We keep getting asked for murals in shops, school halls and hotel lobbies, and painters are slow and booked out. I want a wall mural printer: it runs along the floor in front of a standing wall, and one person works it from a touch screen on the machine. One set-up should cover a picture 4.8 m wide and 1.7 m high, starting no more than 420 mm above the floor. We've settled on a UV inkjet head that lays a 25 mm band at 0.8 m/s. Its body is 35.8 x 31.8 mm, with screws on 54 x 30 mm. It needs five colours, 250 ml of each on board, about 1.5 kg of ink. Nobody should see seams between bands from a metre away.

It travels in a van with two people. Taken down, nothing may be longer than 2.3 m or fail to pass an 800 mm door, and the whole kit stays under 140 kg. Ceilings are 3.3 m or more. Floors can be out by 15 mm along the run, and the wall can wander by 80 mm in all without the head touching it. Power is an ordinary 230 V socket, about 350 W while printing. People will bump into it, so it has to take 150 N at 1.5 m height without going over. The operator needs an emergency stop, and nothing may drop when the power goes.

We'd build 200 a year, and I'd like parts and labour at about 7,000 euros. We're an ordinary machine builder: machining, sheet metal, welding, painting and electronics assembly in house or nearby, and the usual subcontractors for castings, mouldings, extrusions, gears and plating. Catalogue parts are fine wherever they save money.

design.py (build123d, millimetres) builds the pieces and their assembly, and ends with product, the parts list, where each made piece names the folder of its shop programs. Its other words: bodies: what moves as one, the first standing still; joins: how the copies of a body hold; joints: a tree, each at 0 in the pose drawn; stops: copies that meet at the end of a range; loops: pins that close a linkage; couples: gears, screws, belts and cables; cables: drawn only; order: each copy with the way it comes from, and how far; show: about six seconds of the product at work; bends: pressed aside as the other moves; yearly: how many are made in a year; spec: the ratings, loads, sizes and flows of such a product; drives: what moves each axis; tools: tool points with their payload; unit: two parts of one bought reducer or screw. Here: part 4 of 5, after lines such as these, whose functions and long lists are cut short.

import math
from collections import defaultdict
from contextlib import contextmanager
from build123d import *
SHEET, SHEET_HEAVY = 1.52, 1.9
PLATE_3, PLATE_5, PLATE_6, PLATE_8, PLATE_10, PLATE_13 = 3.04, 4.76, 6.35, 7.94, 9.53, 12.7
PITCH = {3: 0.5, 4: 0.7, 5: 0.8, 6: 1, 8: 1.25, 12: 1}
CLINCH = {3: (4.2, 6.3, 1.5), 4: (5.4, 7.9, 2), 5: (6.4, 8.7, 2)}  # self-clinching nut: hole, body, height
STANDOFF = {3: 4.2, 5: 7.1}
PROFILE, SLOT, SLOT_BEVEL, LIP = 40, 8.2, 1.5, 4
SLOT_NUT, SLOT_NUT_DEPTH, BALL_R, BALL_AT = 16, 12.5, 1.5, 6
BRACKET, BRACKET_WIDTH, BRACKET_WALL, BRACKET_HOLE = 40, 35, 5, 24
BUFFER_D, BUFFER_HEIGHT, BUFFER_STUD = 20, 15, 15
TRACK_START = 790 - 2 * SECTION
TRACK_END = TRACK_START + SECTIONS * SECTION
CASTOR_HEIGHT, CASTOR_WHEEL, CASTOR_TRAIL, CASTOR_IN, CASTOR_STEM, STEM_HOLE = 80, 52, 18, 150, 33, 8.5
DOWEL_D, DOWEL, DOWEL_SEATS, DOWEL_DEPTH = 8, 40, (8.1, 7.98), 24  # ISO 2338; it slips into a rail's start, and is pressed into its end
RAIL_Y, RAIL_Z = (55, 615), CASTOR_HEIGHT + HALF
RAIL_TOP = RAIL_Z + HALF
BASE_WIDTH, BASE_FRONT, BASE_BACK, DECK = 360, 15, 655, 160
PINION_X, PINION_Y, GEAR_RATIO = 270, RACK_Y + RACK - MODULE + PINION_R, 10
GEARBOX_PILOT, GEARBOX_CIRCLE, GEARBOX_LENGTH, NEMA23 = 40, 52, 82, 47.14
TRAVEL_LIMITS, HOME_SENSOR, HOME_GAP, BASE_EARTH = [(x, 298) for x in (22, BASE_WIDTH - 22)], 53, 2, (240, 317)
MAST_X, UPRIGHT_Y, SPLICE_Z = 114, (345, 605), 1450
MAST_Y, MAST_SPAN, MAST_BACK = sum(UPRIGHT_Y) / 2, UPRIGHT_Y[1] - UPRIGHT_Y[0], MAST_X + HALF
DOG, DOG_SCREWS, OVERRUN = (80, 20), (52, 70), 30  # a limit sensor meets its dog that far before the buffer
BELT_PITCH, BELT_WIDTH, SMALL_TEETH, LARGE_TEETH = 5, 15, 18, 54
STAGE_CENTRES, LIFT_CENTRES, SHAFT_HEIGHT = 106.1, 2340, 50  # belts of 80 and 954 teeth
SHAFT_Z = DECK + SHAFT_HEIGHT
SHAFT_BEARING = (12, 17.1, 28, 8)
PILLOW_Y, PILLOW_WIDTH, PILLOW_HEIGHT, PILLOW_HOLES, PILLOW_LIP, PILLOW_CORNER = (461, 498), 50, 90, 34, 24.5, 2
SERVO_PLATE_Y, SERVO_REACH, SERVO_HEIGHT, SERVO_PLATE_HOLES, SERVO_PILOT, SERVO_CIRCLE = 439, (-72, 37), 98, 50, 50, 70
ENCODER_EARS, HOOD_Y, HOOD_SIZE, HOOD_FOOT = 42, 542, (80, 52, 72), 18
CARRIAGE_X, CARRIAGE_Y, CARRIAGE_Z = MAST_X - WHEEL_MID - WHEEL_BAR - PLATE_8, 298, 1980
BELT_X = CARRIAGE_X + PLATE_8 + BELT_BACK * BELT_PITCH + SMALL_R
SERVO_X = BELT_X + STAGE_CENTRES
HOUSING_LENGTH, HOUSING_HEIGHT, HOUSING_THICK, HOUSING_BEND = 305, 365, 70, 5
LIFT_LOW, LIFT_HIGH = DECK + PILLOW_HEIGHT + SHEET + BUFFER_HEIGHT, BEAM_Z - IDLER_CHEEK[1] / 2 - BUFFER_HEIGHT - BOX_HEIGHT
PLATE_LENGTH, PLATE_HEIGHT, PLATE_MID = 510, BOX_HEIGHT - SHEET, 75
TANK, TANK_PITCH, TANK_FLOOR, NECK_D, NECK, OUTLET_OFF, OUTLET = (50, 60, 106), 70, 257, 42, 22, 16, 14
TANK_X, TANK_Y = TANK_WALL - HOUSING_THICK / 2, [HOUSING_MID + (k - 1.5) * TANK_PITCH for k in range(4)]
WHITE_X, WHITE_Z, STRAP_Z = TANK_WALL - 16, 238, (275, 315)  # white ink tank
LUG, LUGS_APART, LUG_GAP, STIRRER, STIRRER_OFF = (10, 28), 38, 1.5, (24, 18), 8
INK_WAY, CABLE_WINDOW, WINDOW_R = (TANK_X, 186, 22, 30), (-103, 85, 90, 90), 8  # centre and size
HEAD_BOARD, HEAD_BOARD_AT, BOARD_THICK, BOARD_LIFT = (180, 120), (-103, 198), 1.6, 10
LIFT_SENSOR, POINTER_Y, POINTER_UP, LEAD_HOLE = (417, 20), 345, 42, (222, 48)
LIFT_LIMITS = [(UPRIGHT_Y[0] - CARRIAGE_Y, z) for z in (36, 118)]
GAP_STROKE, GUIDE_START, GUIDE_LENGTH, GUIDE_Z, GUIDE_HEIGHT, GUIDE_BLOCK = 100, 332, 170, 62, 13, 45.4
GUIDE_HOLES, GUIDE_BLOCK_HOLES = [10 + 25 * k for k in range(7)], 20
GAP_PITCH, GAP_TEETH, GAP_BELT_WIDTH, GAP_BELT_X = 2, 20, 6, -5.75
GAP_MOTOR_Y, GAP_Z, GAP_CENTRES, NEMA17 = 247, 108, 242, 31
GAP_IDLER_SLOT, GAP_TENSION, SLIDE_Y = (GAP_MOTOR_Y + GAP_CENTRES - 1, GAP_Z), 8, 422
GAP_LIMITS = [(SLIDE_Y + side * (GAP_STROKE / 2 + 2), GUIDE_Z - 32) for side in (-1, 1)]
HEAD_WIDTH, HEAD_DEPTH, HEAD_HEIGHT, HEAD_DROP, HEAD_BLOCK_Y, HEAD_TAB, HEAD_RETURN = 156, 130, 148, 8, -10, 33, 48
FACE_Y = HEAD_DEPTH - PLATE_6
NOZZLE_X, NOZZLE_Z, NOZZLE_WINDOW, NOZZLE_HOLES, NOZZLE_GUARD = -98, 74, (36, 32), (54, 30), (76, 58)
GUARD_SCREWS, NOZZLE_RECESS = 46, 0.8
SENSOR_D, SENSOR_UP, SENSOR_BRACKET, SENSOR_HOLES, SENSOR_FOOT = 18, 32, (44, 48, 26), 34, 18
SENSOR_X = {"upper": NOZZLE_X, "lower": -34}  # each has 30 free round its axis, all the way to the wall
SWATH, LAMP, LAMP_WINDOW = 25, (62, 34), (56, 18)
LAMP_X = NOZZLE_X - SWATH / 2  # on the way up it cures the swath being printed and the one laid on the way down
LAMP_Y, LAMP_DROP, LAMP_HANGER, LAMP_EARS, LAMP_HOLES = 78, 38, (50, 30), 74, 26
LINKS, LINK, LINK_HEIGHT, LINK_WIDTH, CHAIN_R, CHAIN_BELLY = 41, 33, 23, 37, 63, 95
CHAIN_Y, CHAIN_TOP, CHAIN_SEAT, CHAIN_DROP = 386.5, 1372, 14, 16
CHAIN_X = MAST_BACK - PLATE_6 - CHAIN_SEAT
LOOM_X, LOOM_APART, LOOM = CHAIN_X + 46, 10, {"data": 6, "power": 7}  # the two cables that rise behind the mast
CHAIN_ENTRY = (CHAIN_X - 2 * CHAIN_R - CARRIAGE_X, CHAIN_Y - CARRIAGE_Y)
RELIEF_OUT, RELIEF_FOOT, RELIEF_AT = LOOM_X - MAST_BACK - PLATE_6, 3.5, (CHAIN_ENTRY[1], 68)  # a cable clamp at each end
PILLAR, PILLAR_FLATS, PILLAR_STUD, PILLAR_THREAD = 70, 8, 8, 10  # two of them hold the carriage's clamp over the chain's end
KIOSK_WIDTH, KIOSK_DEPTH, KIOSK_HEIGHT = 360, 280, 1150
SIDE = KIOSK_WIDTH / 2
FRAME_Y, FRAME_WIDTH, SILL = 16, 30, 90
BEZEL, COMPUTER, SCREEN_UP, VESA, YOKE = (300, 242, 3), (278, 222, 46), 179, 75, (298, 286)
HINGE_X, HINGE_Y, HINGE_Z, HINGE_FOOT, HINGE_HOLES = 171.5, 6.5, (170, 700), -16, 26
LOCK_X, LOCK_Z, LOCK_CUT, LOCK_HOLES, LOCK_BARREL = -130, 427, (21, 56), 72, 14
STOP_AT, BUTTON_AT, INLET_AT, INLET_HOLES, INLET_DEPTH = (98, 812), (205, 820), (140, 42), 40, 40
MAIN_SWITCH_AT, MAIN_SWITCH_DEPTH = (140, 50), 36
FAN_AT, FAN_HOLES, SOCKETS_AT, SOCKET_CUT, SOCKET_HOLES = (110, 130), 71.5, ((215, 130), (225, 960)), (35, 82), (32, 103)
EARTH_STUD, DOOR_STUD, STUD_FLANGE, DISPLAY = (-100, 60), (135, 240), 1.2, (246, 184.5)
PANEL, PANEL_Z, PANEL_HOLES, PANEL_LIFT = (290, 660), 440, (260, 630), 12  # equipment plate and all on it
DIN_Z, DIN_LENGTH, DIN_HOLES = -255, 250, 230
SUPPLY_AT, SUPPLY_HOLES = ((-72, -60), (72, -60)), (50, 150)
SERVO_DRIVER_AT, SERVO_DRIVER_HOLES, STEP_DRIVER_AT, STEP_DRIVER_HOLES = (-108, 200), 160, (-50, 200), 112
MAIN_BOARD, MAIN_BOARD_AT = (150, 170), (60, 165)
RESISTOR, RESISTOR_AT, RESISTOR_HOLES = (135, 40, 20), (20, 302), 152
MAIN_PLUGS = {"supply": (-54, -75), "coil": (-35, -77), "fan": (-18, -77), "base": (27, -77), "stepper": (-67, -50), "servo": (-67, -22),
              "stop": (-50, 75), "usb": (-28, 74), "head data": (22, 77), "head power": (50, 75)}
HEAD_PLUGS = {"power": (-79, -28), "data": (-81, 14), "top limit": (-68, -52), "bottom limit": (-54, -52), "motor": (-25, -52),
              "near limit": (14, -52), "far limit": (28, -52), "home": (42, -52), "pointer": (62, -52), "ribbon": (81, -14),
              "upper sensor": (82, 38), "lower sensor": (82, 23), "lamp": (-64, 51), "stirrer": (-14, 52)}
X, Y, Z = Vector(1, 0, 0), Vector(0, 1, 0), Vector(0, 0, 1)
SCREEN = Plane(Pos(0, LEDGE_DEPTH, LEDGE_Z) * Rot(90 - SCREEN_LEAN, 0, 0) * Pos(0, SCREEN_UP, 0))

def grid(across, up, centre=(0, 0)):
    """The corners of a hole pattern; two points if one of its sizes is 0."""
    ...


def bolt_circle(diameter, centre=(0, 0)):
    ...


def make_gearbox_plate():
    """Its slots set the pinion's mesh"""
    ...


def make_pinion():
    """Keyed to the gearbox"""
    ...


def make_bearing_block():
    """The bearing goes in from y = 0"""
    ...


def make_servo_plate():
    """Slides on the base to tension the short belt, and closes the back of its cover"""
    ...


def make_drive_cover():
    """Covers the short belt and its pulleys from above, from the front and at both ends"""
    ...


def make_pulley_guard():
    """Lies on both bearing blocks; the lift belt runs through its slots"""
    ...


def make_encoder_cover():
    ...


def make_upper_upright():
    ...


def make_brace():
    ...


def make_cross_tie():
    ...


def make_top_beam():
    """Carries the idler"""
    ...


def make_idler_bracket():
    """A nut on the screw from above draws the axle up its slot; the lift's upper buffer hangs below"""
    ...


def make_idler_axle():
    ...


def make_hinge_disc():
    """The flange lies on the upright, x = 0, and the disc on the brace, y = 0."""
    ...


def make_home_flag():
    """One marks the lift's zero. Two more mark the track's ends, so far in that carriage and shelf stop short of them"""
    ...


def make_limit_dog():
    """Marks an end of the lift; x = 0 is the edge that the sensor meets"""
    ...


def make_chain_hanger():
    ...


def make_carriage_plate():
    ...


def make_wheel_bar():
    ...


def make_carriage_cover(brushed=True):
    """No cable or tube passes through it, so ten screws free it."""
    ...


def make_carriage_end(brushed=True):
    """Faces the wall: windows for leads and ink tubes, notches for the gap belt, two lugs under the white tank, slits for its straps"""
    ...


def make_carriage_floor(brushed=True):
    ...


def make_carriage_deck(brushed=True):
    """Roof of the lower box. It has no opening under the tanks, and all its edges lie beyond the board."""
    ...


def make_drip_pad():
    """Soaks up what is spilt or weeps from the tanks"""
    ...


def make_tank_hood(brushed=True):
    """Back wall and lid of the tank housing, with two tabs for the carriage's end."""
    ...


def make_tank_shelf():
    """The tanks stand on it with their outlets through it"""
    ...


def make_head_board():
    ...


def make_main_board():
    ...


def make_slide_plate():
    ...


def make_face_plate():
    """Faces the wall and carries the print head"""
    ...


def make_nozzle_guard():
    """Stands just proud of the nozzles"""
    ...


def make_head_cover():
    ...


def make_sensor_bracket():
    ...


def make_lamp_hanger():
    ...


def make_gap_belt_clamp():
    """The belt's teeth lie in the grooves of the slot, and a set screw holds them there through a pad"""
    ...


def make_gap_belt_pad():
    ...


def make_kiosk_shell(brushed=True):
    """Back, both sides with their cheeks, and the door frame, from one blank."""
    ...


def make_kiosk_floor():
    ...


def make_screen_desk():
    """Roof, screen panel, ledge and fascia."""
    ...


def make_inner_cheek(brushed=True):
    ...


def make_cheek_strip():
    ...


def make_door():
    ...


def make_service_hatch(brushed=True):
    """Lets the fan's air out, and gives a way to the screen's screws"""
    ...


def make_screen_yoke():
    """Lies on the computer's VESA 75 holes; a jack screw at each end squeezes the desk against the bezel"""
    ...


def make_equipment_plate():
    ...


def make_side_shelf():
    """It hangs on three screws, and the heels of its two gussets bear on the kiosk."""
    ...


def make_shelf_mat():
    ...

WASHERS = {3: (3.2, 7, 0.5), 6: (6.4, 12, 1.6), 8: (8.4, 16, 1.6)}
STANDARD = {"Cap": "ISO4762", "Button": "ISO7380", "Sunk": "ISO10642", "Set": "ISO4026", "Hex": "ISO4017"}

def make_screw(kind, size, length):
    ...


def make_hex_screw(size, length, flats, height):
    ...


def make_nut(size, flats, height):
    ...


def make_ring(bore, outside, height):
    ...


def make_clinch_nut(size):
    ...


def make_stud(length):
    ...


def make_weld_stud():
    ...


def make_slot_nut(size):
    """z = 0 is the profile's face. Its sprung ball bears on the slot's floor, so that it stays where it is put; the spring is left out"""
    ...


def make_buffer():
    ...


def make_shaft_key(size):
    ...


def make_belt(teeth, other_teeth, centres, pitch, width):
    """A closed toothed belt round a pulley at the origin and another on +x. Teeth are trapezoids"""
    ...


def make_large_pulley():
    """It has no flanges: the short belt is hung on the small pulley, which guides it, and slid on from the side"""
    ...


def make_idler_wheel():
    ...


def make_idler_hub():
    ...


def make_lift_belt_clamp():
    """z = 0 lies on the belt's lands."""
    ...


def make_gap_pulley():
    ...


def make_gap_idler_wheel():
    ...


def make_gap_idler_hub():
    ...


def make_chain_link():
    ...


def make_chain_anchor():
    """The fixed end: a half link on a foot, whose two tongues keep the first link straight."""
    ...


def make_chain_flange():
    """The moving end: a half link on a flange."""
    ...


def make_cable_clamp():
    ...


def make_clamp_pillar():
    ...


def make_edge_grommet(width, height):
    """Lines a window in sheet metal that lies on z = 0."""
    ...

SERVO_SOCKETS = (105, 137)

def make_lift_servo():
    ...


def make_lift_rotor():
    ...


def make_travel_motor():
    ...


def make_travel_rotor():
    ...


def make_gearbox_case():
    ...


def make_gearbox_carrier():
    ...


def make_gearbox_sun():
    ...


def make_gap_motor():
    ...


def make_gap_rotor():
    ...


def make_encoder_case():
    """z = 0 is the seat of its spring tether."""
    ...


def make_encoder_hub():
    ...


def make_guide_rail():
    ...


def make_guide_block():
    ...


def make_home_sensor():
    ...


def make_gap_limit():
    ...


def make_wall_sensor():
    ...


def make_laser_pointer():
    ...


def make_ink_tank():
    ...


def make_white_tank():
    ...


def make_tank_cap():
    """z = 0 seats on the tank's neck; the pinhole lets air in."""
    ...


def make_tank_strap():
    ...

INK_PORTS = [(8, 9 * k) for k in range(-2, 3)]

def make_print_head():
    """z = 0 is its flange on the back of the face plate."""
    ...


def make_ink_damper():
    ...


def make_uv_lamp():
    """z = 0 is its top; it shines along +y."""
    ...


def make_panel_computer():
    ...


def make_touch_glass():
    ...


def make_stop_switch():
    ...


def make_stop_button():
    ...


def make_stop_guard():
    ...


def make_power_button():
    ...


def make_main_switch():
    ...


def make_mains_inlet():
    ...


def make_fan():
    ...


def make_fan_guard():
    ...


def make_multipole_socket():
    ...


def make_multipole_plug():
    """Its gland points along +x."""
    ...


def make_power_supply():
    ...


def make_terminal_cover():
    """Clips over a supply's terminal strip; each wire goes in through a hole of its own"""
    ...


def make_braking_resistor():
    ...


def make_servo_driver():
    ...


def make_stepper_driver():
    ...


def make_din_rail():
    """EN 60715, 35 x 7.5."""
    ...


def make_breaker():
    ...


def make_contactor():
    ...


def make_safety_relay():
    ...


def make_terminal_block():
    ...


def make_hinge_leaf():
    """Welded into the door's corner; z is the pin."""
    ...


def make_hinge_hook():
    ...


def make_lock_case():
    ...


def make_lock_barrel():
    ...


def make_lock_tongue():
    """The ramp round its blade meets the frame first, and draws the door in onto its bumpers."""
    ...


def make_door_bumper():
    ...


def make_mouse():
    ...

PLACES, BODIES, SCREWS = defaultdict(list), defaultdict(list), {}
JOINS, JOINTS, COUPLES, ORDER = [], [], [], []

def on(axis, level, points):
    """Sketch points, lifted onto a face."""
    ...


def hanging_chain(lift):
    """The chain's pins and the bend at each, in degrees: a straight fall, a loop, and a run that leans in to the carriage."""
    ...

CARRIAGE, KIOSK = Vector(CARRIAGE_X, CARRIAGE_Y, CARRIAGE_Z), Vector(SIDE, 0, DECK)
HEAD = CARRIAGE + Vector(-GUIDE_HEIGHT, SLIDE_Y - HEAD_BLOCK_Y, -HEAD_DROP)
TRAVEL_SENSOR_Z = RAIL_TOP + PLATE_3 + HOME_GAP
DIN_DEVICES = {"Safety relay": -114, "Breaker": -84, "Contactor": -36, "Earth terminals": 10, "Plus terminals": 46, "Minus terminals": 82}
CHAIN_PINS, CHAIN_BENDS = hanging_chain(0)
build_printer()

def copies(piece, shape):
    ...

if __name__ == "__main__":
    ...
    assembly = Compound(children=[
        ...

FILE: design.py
        *copies("Shaft bearing inner", make_ring(*SHAFT_BEARING[:2], SHAFT_BEARING[3])),  # Shaft bearing inner
        *copies("Shaft bearing outer", make_ring(*SHAFT_BEARING[1:])),  # Shaft bearing outer
        *copies("Bearing block", make_bearing_block()),  # Bearing block
        *copies("Shaft key 4x4", make_shaft_key(4)),  # Shaft key 4x4
        *copies("Large pulley", make_large_pulley()),  # Large pulley
        *copies("Encoder case", make_encoder_case()),  # Encoder case
        *copies("Encoder hub", make_encoder_hub()),  # Encoder hub
        *copies("Pulley guard", make_pulley_guard()),  # Pulley guard
        *copies("Buffer", make_buffer()),  # Buffer
        *copies("Lift servo", make_lift_servo()),  # Lift servo
        *copies("Lift rotor", make_lift_rotor()),  # Lift rotor
        *copies("Servo plate", make_servo_plate()),  # Servo plate
        *copies("Stage belt", make_belt(LARGE_TEETH, SMALL_TEETH, STAGE_CENTRES, BELT_PITCH, BELT_WIDTH)),  # Stage belt
        *copies("Drive cover", make_drive_cover()),  # Drive cover
        *copies("Encoder cover", make_encoder_cover()),  # Encoder cover
        *copies("Gearbox case", make_gearbox_case()),  # Gearbox case
        *copies("Gearbox sun", make_gearbox_sun()),  # Gearbox sun
        *copies("Gearbox carrier", make_gearbox_carrier()),  # Gearbox carrier
        *copies("Gearbox plate", make_gearbox_plate()),  # Gearbox plate
        *copies("Pinion", make_pinion()),  # Pinion
        *copies("Travel motor", make_travel_motor()),  # Travel motor
        *copies("Travel rotor", make_travel_rotor()),  # Travel rotor
        *copies("Home sensor", make_home_sensor()),  # Home sensor
        *copies("Cross tie", make_cross_tie()),  # Cross tie
        *copies("Home flag", make_home_flag()),  # Home flag
        *copies("Limit dog", make_limit_dog()),  # Limit dog
        *copies("Chain hanger", make_chain_hanger()),  # Chain hanger
        *copies("Cable clamp", make_cable_clamp()),  # Cable clamp
        *copies("Clamp pillar", make_clamp_pillar()),  # Clamp pillar
        *copies("Upper upright", make_upper_upright()),  # Upper upright
        *copies("Carriage plate", make_carriage_plate()),  # Carriage plate
        *copies("Wheel bar", make_wheel_bar()),  # Wheel bar
        *copies("Guide rail", make_guide_rail()),  # Guide rail
        *copies("Guide block", make_guide_block()),  # Guide block
        *copies("Gap limit switch", make_gap_limit()),  # Gap limit switch
        *copies("Gap motor", make_gap_motor()),  # Gap motor
        *copies("Gap rotor", make_gap_rotor()),  # Gap rotor
        *copies("Gap pulley", make_gap_pulley()),  # Gap pulley
        *copies("Gap idler hub", make_gap_idler_hub()),  # Gap idler hub
        *copies("Gap idler wheel", make_gap_idler_wheel()),  # Gap idler wheel
        *copies("Gap belt", make_belt(GAP_TEETH, GAP_TEETH, GAP_CENTRES, GAP_PITCH, GAP_BELT_WIDTH)),  # Gap belt
        *copies("Slide plate", make_slide_plate()),  # Slide plate
        *copies("Gap belt clamp", make_gap_belt_clamp()),  # Gap belt clamp
        *copies("Gap belt pad", make_gap_belt_pad()),  # Gap belt pad
        *copies("Face plate", make_face_plate()),  # Face plate
        *copies("Print head", make_print_head()),  # Print head
        *copies("Nozzle guard", make_nozzle_guard()),  # Nozzle guard
        *copies("Ink damper", make_ink_damper()),  # Ink damper
        *copies("Head cover", make_head_cover()),  # Head cover
        *copies("Sensor bracket", make_sensor_bracket()),  # Sensor bracket
        *copies("Wall sensor", make_wall_sensor()),  # Wall sensor
        *copies("UV lamp", make_uv_lamp()),  # UV lamp
        *copies("Lamp hanger", make_lamp_hanger()),  # Lamp hanger
        *copies("Carriage floor", make_carriage_floor()),  # Carriage floor
        *copies("Head board", make_head_board()),  # Head board
        *copies("Chain flange", make_chain_flange()),  # Chain flange
        *copies("Carriage deck", make_carriage_deck()),  # Carriage deck
        *copies("Drip pad", make_drip_pad()),  # Drip pad
        *copies("Tube grommet", make_edge_grommet(*INK_WAY[2:])),  # Tube grommet
        *copies("Laser pointer", make_laser_pointer()),  # Laser pointer
        *copies("Tank shelf", make_tank_shelf()),  # Tank shelf
        *copies("Ink tank", make_ink_tank()),  # Ink tank
        *copies("Tank hood", make_tank_hood()),  # Tank hood
        *copies("Carriage end", make_carriage_end()),  # Carriage end
        *copies("Window grommet", make_edge_grommet(*CABLE_WINDOW[2:])),  # Window grommet
        *copies("White tank", make_white_tank()),  # White tank
        *copies("Tank strap", make_tank_strap()),  # Tank strap
        *copies("Carriage cover", make_carriage_cover()),  # Carriage cover
        *copies("Tank cap", make_tank_cap()),  # Tank cap
        *copies("Top beam", make_top_beam()),  # Top beam
        *copies("Idler hub", make_idler_hub()),  # Idler hub
        *copies("Idler wheel", make_idler_wheel()),  # Idler wheel
        *copies("Idler axle", make_idler_axle()),  # Idler axle
        *copies("Idler bracket", make_idler_bracket()),  # Idler bracket
        *copies("Lift belt", make_belt(SMALL_TEETH, SMALL_TEETH, LIFT_CENTRES, BELT_PITCH, BELT_WIDTH)),  # Lift belt
        *copies("Lift belt clamp", make_lift_belt_clamp()),  # Lift belt clamp
        *copies("Chain anchor", make_chain_anchor()),  # Chain anchor
        *copies("Chain link", make_chain_link()),  # Chain link
        *copies("Hinge disc", make_hinge_disc()),  # Hinge disc
        *copies("Brace", make_brace()),  # Brace
        *copies("Kiosk shell", make_kiosk_shell()),  # Kiosk shell
        *copies("Kiosk floor", make_kiosk_floor()),  # Kiosk floor
        *copies("Cheek strip", make_cheek_strip()),  # Cheek strip
        *copies("Inner cheek", make_inner_cheek()),  # Inner cheek
        *copies("Screen desk", make_screen_desk()),  # Screen desk
        *copies("Panel computer", make_panel_computer()),  # Panel computer
        *copies("Touch glass", make_touch_glass()),  # Touch glass
        *copies("Screen yoke", make_screen_yoke()),  # Screen yoke
        *copies("Stop guard", make_stop_guard()),  # Stop guard
        *copies("Stop switch", make_stop_switch()),  # Stop switch
        *copies("Stop button", make_stop_button()),  # Stop button
        *copies("Power button", make_power_button()),  # Power button
        *copies("Main switch", make_main_switch()),  # Main switch
        *copies("Mains inlet", make_mains_inlet()),  # Mains inlet
        *copies("Fan", make_fan()),  # Fan
        *copies("Fan guard", make_fan_guard()),  # Fan guard
        *copies("Multipole socket", make_multipole_socket()),  # Multipole socket
        *copies("Multipole plug", make_multipole_plug()),  # Multipole plug
        *copies("Side shelf", make_side_shelf()),  # Side shelf
        *copies("Shelf mat", make_shelf_mat()),  # Shelf mat
        *copies("Mouse", make_mouse()),  # Mouse
        *copies("Equipment plate", make_equipment_plate()),  # Equipment plate
        *copies("Supply 24 V", make_power_supply()),  # Supply 24 V
        *copies("Supply 48 V", make_power_supply()),  # Supply 48 V

        *copies("Terminal cover", make_terminal_cover()),  # Terminal cover
        *copies("Braking resistor", make_braking_resistor()),  # Braking resistor
        *copies("Servo driver", make_servo_driver()),  # Servo driver
        *copies("Stepper driver", make_stepper_driver()),  # Stepper driver
        *copies("Main board", make_main_board()),  # Main board
        *copies("DIN rail", make_din_rail()),  # DIN rail
        *copies("Breaker", make_breaker()),  # Breaker
        *copies("Contactor", make_contactor()),  # Contactor
        *copies("Safety relay", make_safety_relay()),  # Safety relay
        *copies("Earth terminals", make_terminal_block()),  # Earth terminals
        *copies("Plus terminals", make_terminal_block()),  # Plus terminals
        *copies("Minus terminals", make_terminal_block()),  # Minus terminals
        *copies("Door bumper", make_door_bumper()),  # Door bumper
        *copies("Service hatch", make_service_hatch()),  # Service hatch
        *copies("Door", make_door()),  # Door
        *copies("Hinge leaf", make_hinge_leaf()),  # Hinge leaf
        *copies("Hinge hook", make_hinge_hook()),  # Hinge hook
        *copies("Lock case", make_lock_case()),  # Lock case
        *copies("Lock barrel", make_lock_barrel()),  # Lock barrel
        *copies("Lock tongue", make_lock_tongue()),  # Lock tongue
        *copies("Button screw M3x12", make_screw("Button", 3, 12)),  # Button screw M3x12
        *copies("Button screw M3x16", make_screw("Button", 3, 16)),  # Button screw M3x16
        *copies("Button screw M3x25", make_screw("Button", 3, 25)),  # Button screw M3x25
        *copies("Button screw M3x6", make_screw("Button", 3, 6)),  # Button screw M3x6
        *copies("Button screw M3x8", make_screw("Button", 3, 8)),  # Button screw M3x8
        *copies("Button screw M4x10", make_screw("Button", 4, 10)),  # Button screw M4x10
        *copies("Button screw M4x12", make_screw("Button", 4, 12)),  # Button screw M4x12
        *copies("Button screw M4x6", make_screw("Button", 4, 6)),  # Button screw M4x6
        *copies("Button screw M4x8", make_screw("Button", 4, 8)),  # Button screw M4x8
        *copies("Button screw M5x10", make_screw("Button", 5, 10)),  # Button screw M5x10
        *copies("Button screw M5x16", make_screw("Button", 5, 16)),  # Button screw M5x16
        *copies("Button screw M5x20", make_screw("Button", 5, 20)),  # Button screw M5x20
        *copies("Button screw M5x25", make_screw("Button", 5, 25)),  # Button screw M5x25
        *copies("Button screw M5x30", make_screw("Button", 5, 30)),  # Button screw M5x30
        *copies("Button screw M5x35", make_screw("Button", 5, 35)),  # Button screw M5x35
        *copies("Button screw M6x12", make_screw("Button", 6, 12)),  # Button screw M6x12
        *copies("Button screw M6x14", make_screw("Button", 6, 14)),  # Button screw M6x14
        *copies("Button screw M6x16", make_screw("Button", 6, 16)),  # Button screw M6x16
        *copies("Button screw M6x20", make_screw("Button", 6, 20)),  # Button screw M6x20
        *copies("Button screw M8x12", make_screw("Button", 8, 12)),  # Button screw M8x12
        *copies("Cap screw M3x10", make_screw("Cap", 3, 10)),  # Cap screw M3x10
        *copies("Cap screw M4x12", make_screw("Cap", 4, 12)),  # Cap screw M4x12
        *copies("Cap screw M4x16", make_screw("Cap", 4, 16)),  # Cap screw M4x16
        *copies("Cap screw M4x6", make_screw("Cap", 4, 6)),  # Cap screw M4x6
        *copies("Cap screw M5x16", make_screw("Cap", 5, 16)),  # Cap screw M5x16
        *copies("Cap screw M5x20", make_screw("Cap", 5, 20)),  # Cap screw M5x20
        *copies("Cap screw M6x20", make_screw("Cap", 6, 20)),  # Cap screw M6x20
        *copies("Cap screw M8x30", make_screw("Cap", 8, 30)),  # Cap screw M8x30
        *copies("Clinch nut M3", make_clinch_nut(3)),  # Clinch nut M3
        *copies("Clinch nut M4", make_clinch_nut(4)),  # Clinch nut M4
        *copies("Clinch nut M5", make_clinch_nut(5)),  # Clinch nut M5
        *copies("Cover screw M4x8", make_screw("Button", 4, 8)),  # Cover screw M4x8
        *copies("Earth stud M5x12", make_stud(12)),  # Earth stud M5x12
        *copies("Hex screw M4x80", make_hex_screw(4, 80, 7, 2.8)),  # Hex screw M4x80
        *copies("Hex screw M6x60", make_hex_screw(6, 60, 10, 4)),  # Hex screw M6x60
        *copies("Lock nut M3", make_nut(3, 5.5, 4)),  # Lock nut M3
        *copies("Lock nut M4", make_nut(4, 7, 5)),  # Lock nut M4
        *copies("Lock nut M6", make_nut(6, 10, 7)),  # Lock nut M6
        *copies("Nut M5", make_nut(5, 8, 4.7)),  # Nut M5
        *copies("Nut M6", make_nut(6, 10, 5.2)),  # Nut M6
        *copies("Panel nut M16", make_nut(16, 19, 3)),  # Panel nut M16
        *copies("Panel nut M22", make_nut(22, 28, 6)),  # Panel nut M22
        *copies("Sensor nut M12", make_nut(12, 18, 6)),  # Sensor nut M12
        *copies("Sensor nut M18", make_nut(18, 24, 5)),  # Sensor nut M18
        *copies("Set screw M3x5", make_screw("Set", 3, 5)),  # Set screw M3x5
        *copies("Set screw M4x12", make_screw("Set", 4, 12)),  # Set screw M4x12
        *copies("Set screw M5x6", make_screw("Set", 5, 6)),  # Set screw M5x6
        *copies("Set screw M6x10", make_screw("Set", 6, 10)),  # Set screw M6x10
        *copies("Slot nut M5", make_slot_nut(5)),  # Slot nut M5
        *copies("Slot nut M6", make_slot_nut(6)),  # Slot nut M6
        *copies("Slot nut M8", make_slot_nut(8)),  # Slot nut M8
        *copies("Standoff M3x10", make_ring(3, STANDOFF[3], BOARD_LIFT)),  # Standoff M3x10
        *copies("Standoff M5x12", make_ring(5, STANDOFF[5], PANEL_LIFT)),  # Standoff M5x12
        *copies("Stop screw M6x8", make_screw("Cap", 6, 8)),  # Stop screw M6x8
        *copies("Sunk screw M3x12", make_screw("Sunk", 3, 12)),  # Sunk screw M3x12
        *copies("Sunk screw M3x8", make_screw("Sunk", 3, 8)),  # Sunk screw M3x8
        *copies("Sunk screw M5x16", make_screw("Sunk", 5, 16)),  # Sunk screw M5x16
        *copies("Sunk screw M5x20", make_screw("Sunk", 5, 20)),  # Sunk screw M5x20
        *copies("Thin nut M8", make_nut(8, 13, 4)),  # Thin nut M8
        *copies("Washer M3", make_ring(*WASHERS[3])),  # Washer M3
        *copies("Washer M6", make_ring(*WASHERS[6])),  # Washer M6
        *copies("Washer M8", make_ring(*WASHERS[8])),  # Washer M8
        *copies("Weld stud M5x10", make_weld_stud()),  # Weld stud M5x10
    ])


# ================================================================ the product
ALU, EXTRUSION, ALU_SHEET, STEEL_SHEET = "aluminium 6061-T6", "aluminium 6063-T6", "aluminium 5052-H32", "steel DC01"
ORANGE, WHITE = "#e2680f paint", "#e3e3de paint"


def made(material, finish, *names):
    return {name: {"folder": name.lower().replace(" ", "_"), "material": material, "finish": finish} for name in names}


def bought(name, finish, material=None, grams=None, *threads, **more):
    entry = {"bought": name, "finish": finish, "material": material, "grams": grams, "threads": [thread for some in threads for thread in some],
             **more}
    return {key: value for key, value in entry.items() if value}


def thread(size, start, end, points=((0, 0),), axis="z", male=False, pitch=None):
    return [{"male": male, "d": size, "pitch": pitch or PITCH[size], "from": list(a), "to": list(b)} for a,
            b in zip(on(axis, start, points), on(axis, end, points))]


SERVO = "AC servo motor 60 mm 400 W 230 V, 1.27 Nm, 3000 rpm, 17-bit encoder, 24 V power-off brake"
STEPPER = "closed-loop stepper motor NEMA 23, 1.9 Nm, 48 V 4 A, 1000-line encoder"
GEARBOX = "planetary gearbox PLE060 10:1"
GAP_STEPPER = "stepper motor NEMA 17, 0.4 Nm, 24 V 1 A"
ENCODER = "hollow-shaft encoder 35 mm, bore 8, 2500 lines, 5 V"
CASTOR = "swivel castor 50 mm with total brake, stem M8 x 40"
IDLER, GAP_IDLER = "toothed idler 5M 18 teeth on two ball bearings, bore 10", "toothed idler GT2 20 teeth on two ball bearings, bore 3"
GUIDE = "linear guide MGN12H, rail 170"
COMPUTER_UNIT = "panel computer with 12.1 inch touch screen, 24 V 30 W"
STOP = "emergency stop switch 22 mm, latching, two normally closed contacts, 24 V 6 A"
HINGE, LOCK = "concealed weld-on cabinet hinge", "flush push-button cabinet lock, quarter turn with detent"
BLACK, ZINC = "black plastic", "zinc steel"

PIECES = {
    **made(EXTRUSION, "aluminium", "Track rail", "Cross member", "Lower upright", "Upper upright", "Brace", "Wheel block"),
    **made(ALU, "aluminium", "Base plate", "Gearbox plate", "Bearing block", "Servo plate", "Cross tie", "Top beam", "Idler bracket", "Chain hanger",
           "Carriage plate", "Wheel bar", "Slide plate", "Face plate", "Nozzle guard", "Gap belt clamp", "Screen yoke"),
    **made("steel C45", "blackened steel", "Rack", "Pinion", "Lift shaft"),
    **made("mild steel S235", ZINC, "Joining bar", "Limit dog"),
    **made("steel S355", "blackened steel", "Base rib"),
    **made("stainless steel 303", "stainless steel", "Wheel bush", "Eccentric bush", "Backup post", "Wheel spacer", "Axle sleeve", "Idler axle"),
    **made("acetal (POM)", BLACK, "Guide wheel", "Load roller"),
    **made(STEEL_SHEET, ZINC, "Hinge disc", "Home flag"),
    **made(STEEL_SHEET, ORANGE, "Kiosk shell", "Kiosk floor", "Screen desk", "Inner cheek", "Cheek strip", "Service hatch"),
    **made(STEEL_SHEET, WHITE, "Door", "Side shelf", "Drive cover", "Pulley guard", "Encoder cover"),
    **made("galvanised steel DX51D", ZINC, "Equipment plate", "Gap belt pad"),
    **made(ALU_SHEET, WHITE, "Carriage cover", "Carriage end", "Carriage floor", "Carriage deck", "Tank hood", "Tank shelf", "Head cover",
           "Sensor bracket", "Lamp hanger"),
    **made("rubber", "black rubber", "Shelf mat"),
    **made("felt", "felt", "Drip pad"),
    **made("FR4", "green plastic", "Main board", "Head board"),
    **{name: bought(f"{STANDARD[kind]} M{size}x{length}", "stainless steel" if name.startswith(("Button", "Sunk")) else "blackened steel")
       for name, (kind, size, length) in SCREWS.items()},
    **{f"Slot nut M{size}": bought(f"slot nut M{size} with sprung ball, for 40-series profile", ZINC, "steel", 17,
                                   thread(size, -SLOT_BEVEL, -SLOT_NUT_DEPTH)) for size in (5, 6, 8)},
    "Dowel 8x40": bought(f"ISO2338 {DOWEL_D}x{DOWEL}", "steel"),
    **{f"Clinch nut M{size}": bought(f"CLINCH M{size}", ZINC) for size in CLINCH},
    "Standoff M3x10": bought("STANDOFF M3x10", ZINC),
    "Standoff M5x12": bought("STANDOFF M5x12", ZINC),
    "Earth stud M5x12": bought("STUD M5x12", ZINC),
    "Weld stud M5x10": bought("weld stud M5 x 10 for the earth wire", "steel", "mild steel S235", 2, thread(5, 2, 10, male=True)),
    "Ring lug": bought("crimped ring terminal M5", "brass", "copper", 1),
    **{f"Nut M{size}": bought(f"ISO4032 M{size}", ZINC) for size in (5, 6)},
    "Thin nut M8": bought("ISO4035 M8", ZINC),
    **{f"Lock nut M{size}": bought(f"ISO10511 M{size}", ZINC) for size in (3, 4, 6)},
    **{f"Washer M{size}": bought(f"ISO7089 M{size}", ZINC) for size in WASHERS},
    "Sensor nut M12": bought("ISO4035 M12x1", ZINC),
    "Sensor nut M18": bought("lock nut M18 x 1", BLACK, "PA6", 1, thread(18, 0, 5, pitch=1)),
    "Panel nut M16": bought("panel nut M16 x 1", ZINC, "brass", 3, thread(16, 0, 3, pitch=1)),
    "Panel nut M22": bought("panel nut M22 x 1.5", BLACK, "PA6", 2, thread(22, 0, 6, pitch=1.5)),
    "Wheel bearing inner": bought("BEARING 698", "steel"),
    "Wheel bearing outer": bought("BEARING 698", "steel"),
    "Shaft bearing inner": bought("BEARING 6001", "steel"),
    "Shaft bearing outer": bought("BEARING 6001", "steel"),
    "Shaft key 4x4": bought("parallel key DIN 6885 4 x 4 x 18", "steel", "steel", 2),
    "Shaft key 5x5": bought("parallel key DIN 6885 5 x 5 x 18", "steel", "steel", 3),
    "Corner bracket": bought("die-cast corner bracket 40 x 40", "aluminium", "aluminium", 36),
    "Castor fork": bought(CASTOR, ZINC, "steel", 128, thread(8, -7, CASTOR_STEM, male=True)),
    "Castor wheel": bought(CASTOR, BLACK, "PA6", 35),
    "Buffer": bought("rubber buffer 20 x 15 with stud M6 x 15", "black rubber", "rubber", 11, thread(6, 0, -BUFFER_STUD, male=True)),
    "Small pulley": bought("timing pulley 5M 18 teeth, bore 14 keyed", "aluminium", "aluminium", 33, thread(5, 7, 13, [(0, 15)], "y")),
    "Large pulley": bought("timing pulley 5M 54 teeth without flanges, bore 12 keyed", "aluminium", "aluminium", 315, thread(5, 6, 19, [(0, 15)], "y")),
    "Idler wheel": bought(IDLER, "aluminium", "aluminium", 25),
    "Idler hub": bought(IDLER, "steel", "steel", 15),
    "Lift belt": bought("open-ended toothed belt 5M, 15 wide, 4770 long, steel cord", "black rubber", "rubber", 290),
    "Stage belt": bought("toothed belt 400-5M-15", "black rubber", "rubber", 24),
    "Lift belt clamp": bought("clamp plate for 5M belt, 15 wide", "aluminium", "aluminium", 22),
    "Gap pulley": bought("timing pulley GT2 20 teeth, bore 5", "aluminium", "aluminium", 6, thread(3, 2.5, 8, [(0, 7.25)], "y")),
    "Gap idler wheel": bought(GAP_IDLER, "aluminium", "aluminium", 3),
    "Gap idler hub": bought(GAP_IDLER, "steel", "steel", 2),
    "Gap belt": bought("toothed belt 524-GT2-6", "black rubber", "rubber", 5),
    "Chain link": bought(f"link of drag chain 18 x 25 R{CHAIN_R}", BLACK, "PA6", 12),
    "Chain anchor": bought("fixed end link of drag chain 18 x 25", BLACK, "PA6", 14),
    "Chain flange": bought("flanged end link of drag chain 18 x 25", BLACK, "PA6", 10),
    "Cable clamp": bought("two-way cable clamp for strain relief", BLACK, "PA6", 7),
    "Clamp pillar": bought(f"hexagon spacer M5 x {PILLAR}, male and female, {PILLAR_FLATS} across flats", ZINC, "steel", 30,
                           thread(5, 0, -PILLAR_STUD, male=True), thread(5, PILLAR, PILLAR - PILLAR_THREAD)),
    "Window grommet": bought("edge grommet 90 x 90", "black rubber", "rubber", 4),
    "Tube grommet": bought("edge grommet 22 x 30", "black rubber", "rubber", 1),
    "Lift servo": bought(SERVO, "black paint", "aluminium", 1400),
    "Lift rotor": bought(SERVO, "steel", "steel", 500),
    "Travel motor": bought(STEPPER, "black paint", "steel", 880),
    "Travel rotor": bought(STEPPER, "steel", "steel", 350),
    "Gearbox case": bought(GEARBOX, "aluminium", "steel", 600, thread(5, 0, -11, bolt_circle(GEARBOX_CIRCLE)),
                           thread(4, -GEARBOX_LENGTH, 10 - GEARBOX_LENGTH, grid(NEMA23, NEMA23))),
    "Gearbox carrier": bought(GEARBOX, "steel", "steel", 300),
    "Gearbox sun": bought(GEARBOX, "steel", "steel", 80),
    "Gap motor": bought(GAP_STEPPER, "black paint", "steel", 210, thread(3, 0, -5.5, grid(NEMA17, NEMA17))),
    "Gap rotor": bought(GAP_STEPPER, "steel", "steel", 70),
    "Encoder case": bought(ENCODER, BLACK, "aluminium", 60),
    "Encoder hub": bought(ENCODER, "steel", "steel", 30, thread(3, 4, 9, [(0, 32)], "y")),
    "Guide rail": bought(GUIDE, "steel", "steel", 110),
    "Guide block": bought(GUIDE, "steel", "steel", 54, thread(3, GUIDE_HEIGHT, GUIDE_HEIGHT - 3.5, grid(GUIDE_BLOCK_HOLES, GUIDE_BLOCK_HOLES))),
    "Home sensor": bought("inductive sensor M12, 24 V, range 4 mm", "chrome", "brass", 25, thread(12, 0, -HOME_SENSOR, male=True)),
    "Gap limit switch": bought("flat inductive limit sensor 8 x 8, 24 V, range 2.5 mm", BLACK, "ABS", 5),
    "Wall sensor": bought("ultrasonic distance sensor M18, 24 V, 30 to 300 mm", "#e8a010 plastic", "ABS", 35,
                          thread(18, 14, -30, male=True, pitch=1)),
    "Laser pointer": bought("red cross-line laser 5 V 1 mW on a post M4", "black paint", "aluminium", 30, thread(4, 0, -8, male=True)),
    **{name: bought(f"UV ink tank 250 ml with {more}compression fitting for 4 mm tube", BLACK, "HDPE", grams,
                    thread(NECK_D, TANK[2] + 2, TANK[2] + NECK, male=True, pitch=3))
       for name, more, grams in (("Ink tank", "", 45), ("White tank", "magnetic stirrer 24 V 1 W and ", 75))},
    "Tank cap": bought("vented screw cap 42 mm", BLACK, "PP", 14, thread(NECK_D, 0, -18, pitch=3)),
    "Tank strap": bought("releasable cable tie 4.8 x 300", "white plastic", "PA6", 2, flexible=True),
    "Print head": bought("piezo inkjet head, five rows of 180 nozzles, with thermistor, 42 V", "dark grey plastic", "PPS-GF40", 110),
    "Ink damper": bought("self-sealing UV ink damper with pressure regulator, filter and O-ring, for 4 mm tube", BLACK, "PP", 7),
    "UV lamp": bought("UV LED curing lamp 395 nm, 24 V 40 W, window 56 x 18, with fan", "black paint", "aluminium", 340,
                      thread(3, 0, -8, grid(LAMP_HOLES, 0))),
    "Panel computer": bought(COMPUTER_UNIT, "black paint", "aluminium", 2100, thread(4, -COMPUTER[2], 9 - COMPUTER[2], grid(VESA, VESA))),
    "Touch glass": bought(COMPUTER_UNIT, "#c9d2f4 plastic", "glass", 170),
    "Stop switch": bought(STOP, BLACK, "PA6", 35, thread(22, 0, -16, male=True, pitch=1.5)),
    "Stop button": bought(STOP, "#b81410 plastic", "PA6", 10),
    "Stop guard": bought("guard collar for a 22 mm stop button", "#e88a10 plastic", "ABS", 25),
    "Power button": bought("push button switch 16 mm, 24 V", BLACK, "aluminium", 12, thread(16, 0, -14, male=True, pitch=1)),
    "Main switch": bought("two-pole rotary mains switch 22 mm with shrouded terminals, 230 V 10 A", BLACK, "PA6 V0", 35,
                          thread(22, 0, -16, male=True, pitch=1.5)),
    "Mains inlet": bought("mains inlet IEC 60320 C14 with filter and fuse, 230 V 6 A", BLACK, "PA6 V0", 55),
    "Fan": bought("fan 80 x 25, 24 V 2 W, with M4 inserts", BLACK, "PBT-GF30", 80, thread(4, 0, 25, grid(FAN_HOLES, FAN_HOLES))),
    "Fan guard": bought("wire finger guard 80 mm", "chrome", "steel", 18),
    "Multipole socket": bought("heavy-duty multipole socket size 16B, 40 poles and earth, 250 V 10 A, with double locking clip", "grey paint",
                               "aluminium", 170),
    "Multipole plug": bought("heavy-duty multipole plug size 16B, side entry, 40 poles and earth, 250 V 10 A", "grey paint", "aluminium", 230),
    "Supply 24 V": bought("enclosed power supply 230 V to 24 V, 350 W", "aluminium", "aluminium", 760, thread(4, 0, 6, grid(*SUPPLY_HOLES))),
    "Supply 48 V": bought("enclosed power supply 230 V to 48 V, 350 W", "aluminium", "aluminium", 760, thread(4, 0, 6, grid(*SUPPLY_HOLES))),
    "Terminal cover": bought("clip-on cover for a 9-way barrier strip", "clear", "PC V0", 6),
    "Servo driver": bought("servo driver 230 V 400 W, 2.8 A, 8.5 A peak, with braking chopper", "dark grey plastic", "PC-ABS V0", 850),
    "Braking resistor": bought("aluminium-housed braking resistor 100 ohm 100 W", "aluminium", "aluminium", 240),
    "Stepper driver": bought("closed-loop stepper driver 48 V, 5.6 A peak", "black paint", "aluminium", 280),
    "DIN rail": bought("DIN rail 35 x 7.5, 250 long", ZINC, "steel", 85),
    "Breaker": bought("two-pole circuit breaker C6, 230 V, with rail clip", "white plastic", "PA6 V0", 200),
    "Contactor": bought("contactor 230 V 9 A, coil 24 V, with mirror contact and rail clip", "grey plastic", "PA6 V0", 350),
    "Safety relay": bought("two-channel safety relay 24 V, three safe contacts 6 A, monitored reset, 22.5 wide, with rail clip", "grey plastic",
                           "PA6 V0", 180),
    "Earth terminals": bought("earth terminal block, 8 ways, with rail clip", "#7fae2a plastic", "PA6 V0", 60),
    "Plus terminals": bought("red terminal block, 5 ways, with rail clip", "#b02820 plastic", "PA6 V0", 50),
    "Minus terminals": bought("blue terminal block, 5 ways, with rail clip", "#2850a0 plastic", "PA6 V0", 50),
    "Hinge leaf": bought(HINGE, WHITE, "mild steel S235", 13),
    "Hinge hook": bought(HINGE, WHITE, "mild steel S235", 45, thread(4, FRAME_Y - HINGE_Y, FRAME_Y - HINGE_Y - 9,
        grid(0, HINGE_HOLES, (HINGE_FOOT, 0)), "y")),
    "Lock case": bought(LOCK, "chrome", "zinc", 120, thread(4, 0, 5.6, grid(0, LOCK_HOLES))),
    "Lock barrel": bought(LOCK, "chrome", "zinc", 14, thread(4, -FRAME_Y - SHEET - 2.8, 7 - FRAME_Y - SHEET)),
    "Lock tongue": bought("ramped cam tongue 32 mm for a cabinet lock", ZINC, "steel", 12),
    "Door bumper": bought("self-adhesive sponge rubber bumper 12 x 16", "black rubber", "foam", 0.3),
    "Mouse": bought("wireless mouse", BLACK, "ABS", 70),
}
PIECES["Carriage plate"]["threads"] = thread(12, 0, PLATE_8, [LIFT_SENSOR, *LIFT_LIMITS], "x")


# ================================================================ cables and ink tubes
def cable(diameter, colour, *way):
    """A cable along corners given as (body, point). Each corner is rounded to a radius of 3.5 diameters."""
    runs = [b - a for (_, a), (_, b) in zip(way, way[1:])]
    through = [(*way[0], runs[0])]
    for k, ((body, corner), before, after) in enumerate(zip(way[1:], runs, runs[1:])):
        room = min(before.length * (0.49 if k else 0.95), after.length * (0.49 if k < len(runs) - 2 else 0.95))
        reach = min(3.5 * diameter * max(math.tan(math.radians(before.get_angle(after)) / 2), 0.5), room)
        through += [(body, corner - before.normalized() * reach, before), (body, corner + after.normalized() * reach, after)]
    through.append((*way[-1], runs[-1]))
    return {"d": diameter, "finish": f"{colour} rubber", "through": [[body, list(point), list(run.normalized())] for body, point, run in through]}


def frame(body, datum):
    return lambda *point: (body, datum + Vector(point))


base, kiosk, door, carriage, head = frame("base", Vector()), frame("base", KIOSK), frame("door", KIOSK), frame("carriage",
    CARRIAGE), frame("head", HEAD)


def panel(*points):
    """Points over the equipment plate: across, up and out from it."""
    return [kiosk(u, KIOSK_DEPTH - PANEL_LIFT - SHEET_HEAVY - out, PANEL_Z + v) for u, v, out in points]


def rise(terminal, out):
    return panel(terminal, (*terminal[:2], out))


def jumper(diameter, colour, start, end, out, *corners):
    """From one terminal to another, at that height over the equipment plate."""
    return cable(diameter, colour, *rise(start, out), *panel(*[(*corner, out) for corner in corners]), *rise(end, out)[::-1])


def din(device, side, across=0):
    reach, out = {"Safety relay": (33, 92), "Breaker": (32, 52), "Contactor": (30, 66)}.get(device, (20, 36))
    return DIN_DEVICES[device] + across, DIN_Z + side * reach, out


def supply(volts, screw):
    u, v = SUPPLY_AT[volts == 48]
    return u + 9.5 * (screw - 4.5), v - 100, 14


def servo_driver(up):
    return SERVO_DRIVER_AT[0] + 4, SERVO_DRIVER_AT[1] + up, 142


def stepper_driver(up):
    return STEP_DRIVER_AT[0] + 4, STEP_DRIVER_AT[1] + up, 88


def main_plug(name, across=0):
    return MAIN_BOARD_AT[0] + MAIN_PLUGS[name][0] + across, MAIN_BOARD_AT[1] + MAIN_PLUGS[name][1], BOARD_LIFT - SHEET_HEAVY + BOARD_THICK


def head_plug(name, height, across=0):
    x, y = HEAD_BOARD_AT[0] - HEAD_PLUGS[name][1] + across, HEAD_BOARD_AT[1] + HEAD_PLUGS[name][0]
    return carriage(x, y, height), carriage(x, y, BOARD_LIFT + BOARD_THICK)


def to_socket(diameter, colour, start, out, socket, pole):
    """Along the right wall to one of six groups of poles in a multipole socket."""
    (y, z), run = SOCKETS_AT[socket], 100 + 8 * pole
    y, z = y + 8 * (-1) ** pole, z + (30 - 12 * pole) * (1 if socket else -1)
    return cable(diameter, colour, *rise(start, out), *panel((run, start[1], out)), kiosk(run, y, z), kiosk(SIDE - 14, y, z))


def to_computer(across):
    return [kiosk(*SCREEN.from_local_coords((across, -COMPUTER[1] / 2 - drop, -32))) for drop in (35, 0)]


def from_plug(socket, slot, reach, ring=7.5):
    """Out of a multipole plug's gland, toward the wall."""
    (y, z), turn = SOCKETS_AT[socket], math.radians(60 * slot)
    return [kiosk(SIDE + 68 + ring * math.cos(turn), y + 42 + out, z + ring * math.sin(turn)) for out in (0, reach)]


def through_chain(plug, side):
    """From the upper plug up the back of the mast, down into the chain and on to the head board."""
    diameter, y, top = LOOM[plug], CHAIN_Y + side * LOOM_APART / 2, CHAIN_TOP + 2 * LINK + 30
    gland = from_plug(1, -1.5 * side, 38)
    _, run, level = gland[1][1]
    fixed = cable(diameter, "black", *gland, base(LOOM_X, run, level), base(LOOM_X, y, level), base(LOOM_X, y, top), base(CHAIN_X, y, top),
                  base(CHAIN_X, y, CHAIN_TOP + LINK / 2))
    links = [[f"link {k + 1}", list((a + b) / 2 + Y * (y - CHAIN_Y)), list((b - a).normalized())] for k,
             (a, b) in enumerate(zip(CHAIN_PINS, CHAIN_PINS[1:]))]
    x, y, height = -PILLAR - RELIEF_OUT, y - CARRIAGE_Y, 130
    over, socket = head_plug(plug, 40)
    bow = [carriage(over[1].X - CARRIAGE_X, y + 7.5 * diameter, z) for z in (height, 75)]
    moving = cable(diameter, "black", carriage(x, y, 0), carriage(x, y, height), *bow, over, socket)
    return {**fixed, "through": fixed["through"] + links + moving["through"]}


def to_damper(k):
    x, z = NOZZLE_X + INK_PORTS[k][0] + 8, NOZZLE_Z + INK_PORTS[k][1]
    return carriage(-110, HOUSING_LENGTH + 45, z - 50), head(x, -10, z), head(x, FACE_Y - 72, z)


def ink_tube(k):
    """Over the deck, out through the carriage's end and down its outside."""
    y, level, out = TANK_Y[k] - OUTLET_OFF, INK_WAY[1] + 5 * (k - 1.5), HOUSING_LENGTH + 18 + 5 * k
    return cable(4, "black", carriage(TANK_X, y, TANK_FLOOR - OUTLET), carriage(TANK_X, y, level), carriage(TANK_X, out, level),
                 carriage(TANK_X, out, 100), *to_damper(k))


def along_plate(plug, level, *start):
    """Along the carriage plate and in through the notch in the carriage's end."""
    return cable(2.5, "black", *start, carriage(-9, HOUSING_LENGTH + 20, level), carriage(-9, HOUSING_LENGTH - 20, level),
                 *head_plug(plug, level + 20))


ENCODER_Y, HOOD_END, ULTRASONIC_TAIL = PILLOW_Y[1] + PLATE_13 + 16, HOOD_Y + HOOD_SIZE[1] / 2 + 8, -58
CABLES = [
    # Mains
    cable(6, "black", *[kiosk(x, *INLET_AT) for x in (INLET_DEPTH - SIDE, 60)],
          *[kiosk(x, MAIN_SWITCH_AT[0], MAIN_SWITCH_AT[1] - 5) for x in (100, SIDE - MAIN_SWITCH_DEPTH)]),
    cable(6, "black", *[kiosk(x, MAIN_SWITCH_AT[0], MAIN_SWITCH_AT[1] + 5) for x in (SIDE - MAIN_SWITCH_DEPTH, DIN_DEVICES["Breaker"])],
          *rise(din("Breaker", -1), 126)[::-1]),
    jumper(5, "black", din("Breaker", 1, -9), supply(24, 0), 76),
    jumper(5, "black", din("Breaker", 1, 4), din("Contactor", 1, -8), 90),
    jumper(5, "black", din("Contactor", -1, 10), supply(48, 0), 108, (-26, -200)),
    jumper(6, "black", din("Contactor", -1, -10), servo_driver(-56), 168, (-104, -200)),
    *[jumper(3, "white", (RESISTOR_AT[0] - RESISTOR[0] / 2 + 8, RESISTOR_AT[1] + across, RESISTOR[2]), servo_driver(up), out, (-76, 230))
      for across, up, out in ((-9, -36, 156), (9, -31, 161))],
    # Earth
    cable(3, "green", kiosk(INLET_DEPTH - SIDE, INLET_AT[0] + 8, INLET_AT[1]), kiosk(-122, INLET_AT[0] + 8, INLET_AT[1]),
          kiosk(EARTH_STUD[0], 240, 96),
          kiosk(EARTH_STUD[0], KIOSK_DEPTH - 4, 96), kiosk(EARTH_STUD[0], KIOSK_DEPTH - 4, EARTH_STUD[1] + 16)),
    cable(3, "green", kiosk(INLET_DEPTH - SIDE, INLET_AT[0] - 8, INLET_AT[1]), kiosk(0, INLET_AT[0] - 8, INLET_AT[1]),
          *rise(din("Earth terminals", -1, -10), 134)[::-1]),
    cable(3, "green", *rise(din("Earth terminals", -1, -3), 116), kiosk(50, 130, 50), kiosk(DOOR_STUD[0], 50, 50),
          door(DOOR_STUD[0], 4, DOOR_STUD[1] - 70), door(DOOR_STUD[0], 4, DOOR_STUD[1] - 16)),
    to_socket(3, "green", din("Earth terminals", -1, 11), 90, 0, 5),
    cable(3, "green", *rise(din("Earth terminals", -1, 4), 100), *panel((150, DIN_Z - 20, 100), (150, 440, 100)),
          *[kiosk(x, SOCKETS_AT[1][0], SOCKETS_AT[1][1] + 34) for x in (150, SIDE - 14)]),
    cable(3, "green", *from_plug(0, 0, 60, 0), *[base(BASE_EARTH[0] + x, BASE_EARTH[1], DECK + z) for x,
        z in ((45, SOCKETS_AT[0][1]), (45, 2.5), (16, 2.5))]),
    jumper(3, "green", din("Earth terminals", 1, -12), supply(24, 2), 52, (-2, -195)),
    jumper(3, "green", din("Earth terminals", 1, 12), supply(48, 2), 52),
    jumper(3, "green", din("Earth terminals", 1), servo_driver(-44), 178, (10, 156)),
    # 24 V and 48 V
    jumper(3, "red", supply(24, 7), din("Plus terminals", 1, -10), 60),
    jumper(3, "blue", supply(24, 4), din("Minus terminals", 1, -10), 66),
    jumper(3, "red", din("Plus terminals", 1), main_plug("supply", -2), 72, (46, 100)),
    jumper(3, "blue", din("Minus terminals", 1), main_plug("supply", 2), 72, (82, 100)),
    cable(3, "red", *rise(din("Plus terminals", 1, 10), 80), *panel((56, 360, 80)), *to_computer(60)),
    cable(3, "blue", *rise(din("Minus terminals", 1, 10), 80), *panel((66, 360, 80)), *to_computer(66)),
    jumper(5, "red", supply(48, 5), stepper_driver(-38), 112, (-46, 100)),
    # Main board
    jumper(5, "grey", main_plug("servo"), servo_driver(22), 166),
    jumper(5, "grey", main_plug("stepper"), stepper_driver(32), 110),
    jumper(3, "grey", main_plug("coil"), din("Contactor", 1, 14), 86, (-22, 100)),
    *[cable(1.6, colour, *rise(main_plug("fan", side), 96), *panel((42 + side, -200, 96)),
            *[kiosk(SIDE - 14, FAN_AT[0] + side, FAN_AT[1] + up) for up in (80, 40)])
      for colour, side in (("red", -1.25), ("black", 1.25))],
    jumper(6, "grey", main_plug("stop"), din("Safety relay", -1), 200, (DIN_DEVICES["Safety relay"], 240)),
    cable(5, "grey", *rise(din("Safety relay", 1), 130), *panel((-152, DIN_Z + 33, 130), (-152, 260, 130)),
          *[kiosk(x, *STOP_AT) for x in (-90, 44 - SIDE)]),
    cable(4, "blue", *rise(main_plug("usb"), 60), *panel((45, 360, 60)), *to_computer(30)),
    cable(3, "grey", kiosk(28 - SIDE, *BUTTON_AT), kiosk(-80, *BUTTON_AT), *to_computer(-80)),
    to_socket(6, "red", main_plug("head power"), 48, 1, 5),
    to_socket(6, "grey", main_plug("head data"), 56, 1, 4),
    # Drivers and main board to the lower socket
    to_socket(7, "orange", servo_driver(-22), 188, 0, 0),
    to_socket(6, "grey", servo_driver(54), 176, 0, 1),
    to_socket(6, "black", stepper_driver(-18), 132, 0, 2),
    to_socket(5, "grey", stepper_driver(12), 122, 0, 3),
    to_socket(6, "grey", main_plug("base"), 50, 0, 4),
    # From the lower plug to the motors and sensors on the base
    *[cable(d, "black", *from_plug(0, slot, reach), *[base(SERVO_X, SERVO_PLATE_Y + PLATE_13 + socket, SHAFT_Z + up) for up in (80, 42)])
      for d, slot, reach, socket in zip((7, 6), (1, 0), (190, 210), SERVO_SOCKETS)],
    *[cable(d, "black", *from_plug(0, slot, reach), *[base(PINION_X + x, y, DECK + PLATE_6 + GEARBOX_LENGTH + 80) for y in (257 + reach,
        PINION_Y - 36)])
      for d, slot, reach, x in ((6, 2, 40, -5), (5, 3, 50, 5))],
    cable(4, "black", *from_plug(0, 5, 180), base(160, ENCODER_Y, 270), base(160, HOOD_END, 240), base(160, HOOD_END, DECK + 12),
          base(BELT_X, HOOD_END, DECK + 12), base(BELT_X, ENCODER_Y, DECK + 12), base(BELT_X, ENCODER_Y, SHAFT_Z - 17.5)),
    *[cable(3, "black", *from_plug(0, slot, 20), base(SIDE + 200, y + 19, DECK + 45), base(x, y, DECK + 45), base(x, y, TRAVEL_SENSOR_Z + HOME_SENSOR))
      for slot, (x, y) in zip((3.8, 4.3), TRAVEL_LIMITS)],
    # From the upper plug to the head board
    through_chain("power", 1),
    through_chain("data", -1),
    # Head board
    cable(3.5, "black", carriage(41, GAP_MOTOR_Y, GAP_Z - 27), carriage(41, GAP_MOTOR_Y, LEAD_HOLE[1]), carriage(41, *LEAD_HOLE),
          carriage(-30, *LEAD_HOLE), *head_plug("motor", LEAD_HOLE[1])),
    *[along_plate(plug, level, carriage(-4, y, z - 6), carriage(-4, y, level)) for plug, level,
      (y, z) in zip(("near limit", "far limit"), (14.5, 11), GAP_LIMITS)],
    along_plate("home", LIFT_SENSOR[1], carriage(0, *LIFT_SENSOR), carriage(-10, *LIFT_SENSOR)),
    cable(2.5, "black", *[carriage(x, y, PLATE_HEIGHT + POINTER_UP) for x, y in ((4, POINTER_Y - 22), (4, 312), (-62, 312))],
          carriage(-62, 312, 115), *head_plug("pointer", 115)),
    *[cable(2.5, "black", carriage(PLATE_8 - HOME_SENSOR, y, z), carriage(x, y, z), carriage(x, CHAIN_ENTRY[1] + 20, z), *head_plug(plug, z))
      for plug, x, (y, z) in zip(("bottom limit", "top limit"), (-72, -66), LIFT_LIMITS)],

    cable(3, "black", *[carriage(WHITE_X, HOUSING_LENGTH + TANK[1] / 2 + STIRRER_OFF, WHITE_Z - STIRRER[1] - drop) for drop in (0, 16)],
          carriage(-84, 320, WHITE_Z - 40), carriage(-84, 320, 118), carriage(-84, 270, 118), *head_plug("stirrer", 90)),
    cable(3.5, "black", *[head(SENSOR_X["upper"], ULTRASONIC_TAIL - y, HEAD_HEIGHT + SENSOR_UP) for y in (0, 14)], carriage(-75, 348, 40),
          carriage(-72, 320, 100), carriage(-72, 264, 100), *head_plug("upper sensor", 80)),
    cable(3.5, "black", *[head(SENSOR_X["lower"], ULTRASONIC_TAIL - y, -SENSOR_UP) for y in (0, 14)], carriage(-78, 320, -30), carriage(-78, 320, 70),
          carriage(-78, 250, 70), *head_plug("lower sensor", 70)),
    cable(5, "black", *[head(LAMP_X + 22, y, -LAMP_DROP - LAMP[1] / 2) for y in (LAMP_Y - 62, -30)], carriage(-66, 326, -25), carriage(-66, 326, 52),
          carriage(-66, 190, 52), *head_plug("lamp", 62)),
    *[cable(0.9, "white", *head_plug("ribbon", 56, side)[::-1], carriage(side - 112, 318, 56), carriage(side - 122, 350, -5),
            *[head(NOZZLE_X + x + side, y, NOZZLE_Z) for x, y in ((-2, -10), (-2, 20), (-17, 50), (-17, FACE_Y - 35))]) for side in (-1.5, 1.5)],
    # Ink
    *[ink_tube(k) for k in range(len(TANK_Y))],
    cable(4, "black", *[carriage(WHITE_X, HOUSING_LENGTH + TANK[1] / 2 - OUTLET_OFF, z) for z in (WHITE_Z - OUTLET, 140)], *to_damper(4)),
]


def stroke(start, end, speed=800, stride=50):
    count = round(abs(end - start) / stride)
    steps = []
    for lift in (start + (end - start) * (k + 1) / count for k in range(count)):
        bends = {f"link {k + 1}": round(now - drawn, 3) for k, (now, drawn) in enumerate(zip(hanging_chain(lift)[1],
            CHAIN_BENDS)) if k not in SLACK_LINKS}
        steps.append({"move": {"lift": lift, **bends}, "seconds": abs(end - start) / count / speed, "steady": True})
    return steps


SLACK_LINKS = (4, 27)
TRAVEL = [TRACK_START + BRACKET + BUFFER_HEIGHT, TRACK_END - BRACKET - BUFFER_HEIGHT - BASE_WIDTH]
LIFT = [LIFT_LOW - CARRIAGE_Z, LIFT_HIGH - CARRIAGE_Z]
PASS = [LIFT[0] + OVERRUN + 5, LIFT[1] - OVERRUN - 5]  # between the limit sensors
GAP = [-GAP_STROKE / 2, GAP_STROKE / 2]
NOZZLES = HEAD + Vector(NOZZLE_X, HEAD_DEPTH + PLATE_3 - NOZZLE_RECESS, NOZZLE_Z)

product = {
    "name": "Vertical wall mural printer",
    "yearly": 200,
    "pieces": PIECES,
    "bodies": dict(BODIES),
    "joins": JOINS,
    "joints": [
        {"name": "travel", "type": "slide", "on": "track", "moves": "base", "at": [SIDE, sum(RAIL_Y) / 2, RAIL_TOP], "axis": [1, 0, 0],
         "range": TRAVEL},
        {"name": "lift", "type": "slide", "on": "base", "moves": "carriage", "at": [MAST_X, MAST_Y, CARRIAGE_Z + PLATE_MID], "axis": [0, 0, 1],
         "range": LIFT},
        {"name": "gap", "type": "slide", "on": "carriage", "moves": "head", "at": list(CARRIAGE + Vector(-5.5, SLIDE_Y, GUIDE_Z)),
         "axis": [0, 1, 0], "range": GAP},
        *JOINTS,
    ],
    "stops": [
        {"joint": "travel", "at": TRAVEL[0], "between": ["Wheel block-1", "Buffer-3"]},
        {"joint": "travel", "at": TRAVEL[1], "between": ["Wheel block-2", "Buffer-5"]},
        {"joint": "lift", "at": LIFT[0], "between": ["Carriage plate-1", "Buffer-1"]},
        {"joint": "lift", "at": LIFT[1], "between": ["Carriage deck-1", "Buffer-7"]},
        {"joint": "gap", "at": GAP[0], "between": ["Guide block-1", "Stop screw M6x8-1"]},
        {"joint": "gap", "at": GAP[1], "between": ["Guide block-1", "Stop screw M6x8-2"]},
    ],
    "loops": [{"between": [f"link {LINKS}", "carriage"], "at": list(CHAIN_PINS[-1]), "axis": [0, 1, 0]}],
    "bends": [[f"Door bumper-{k}", "Door-1"] for k in (1, 2)],
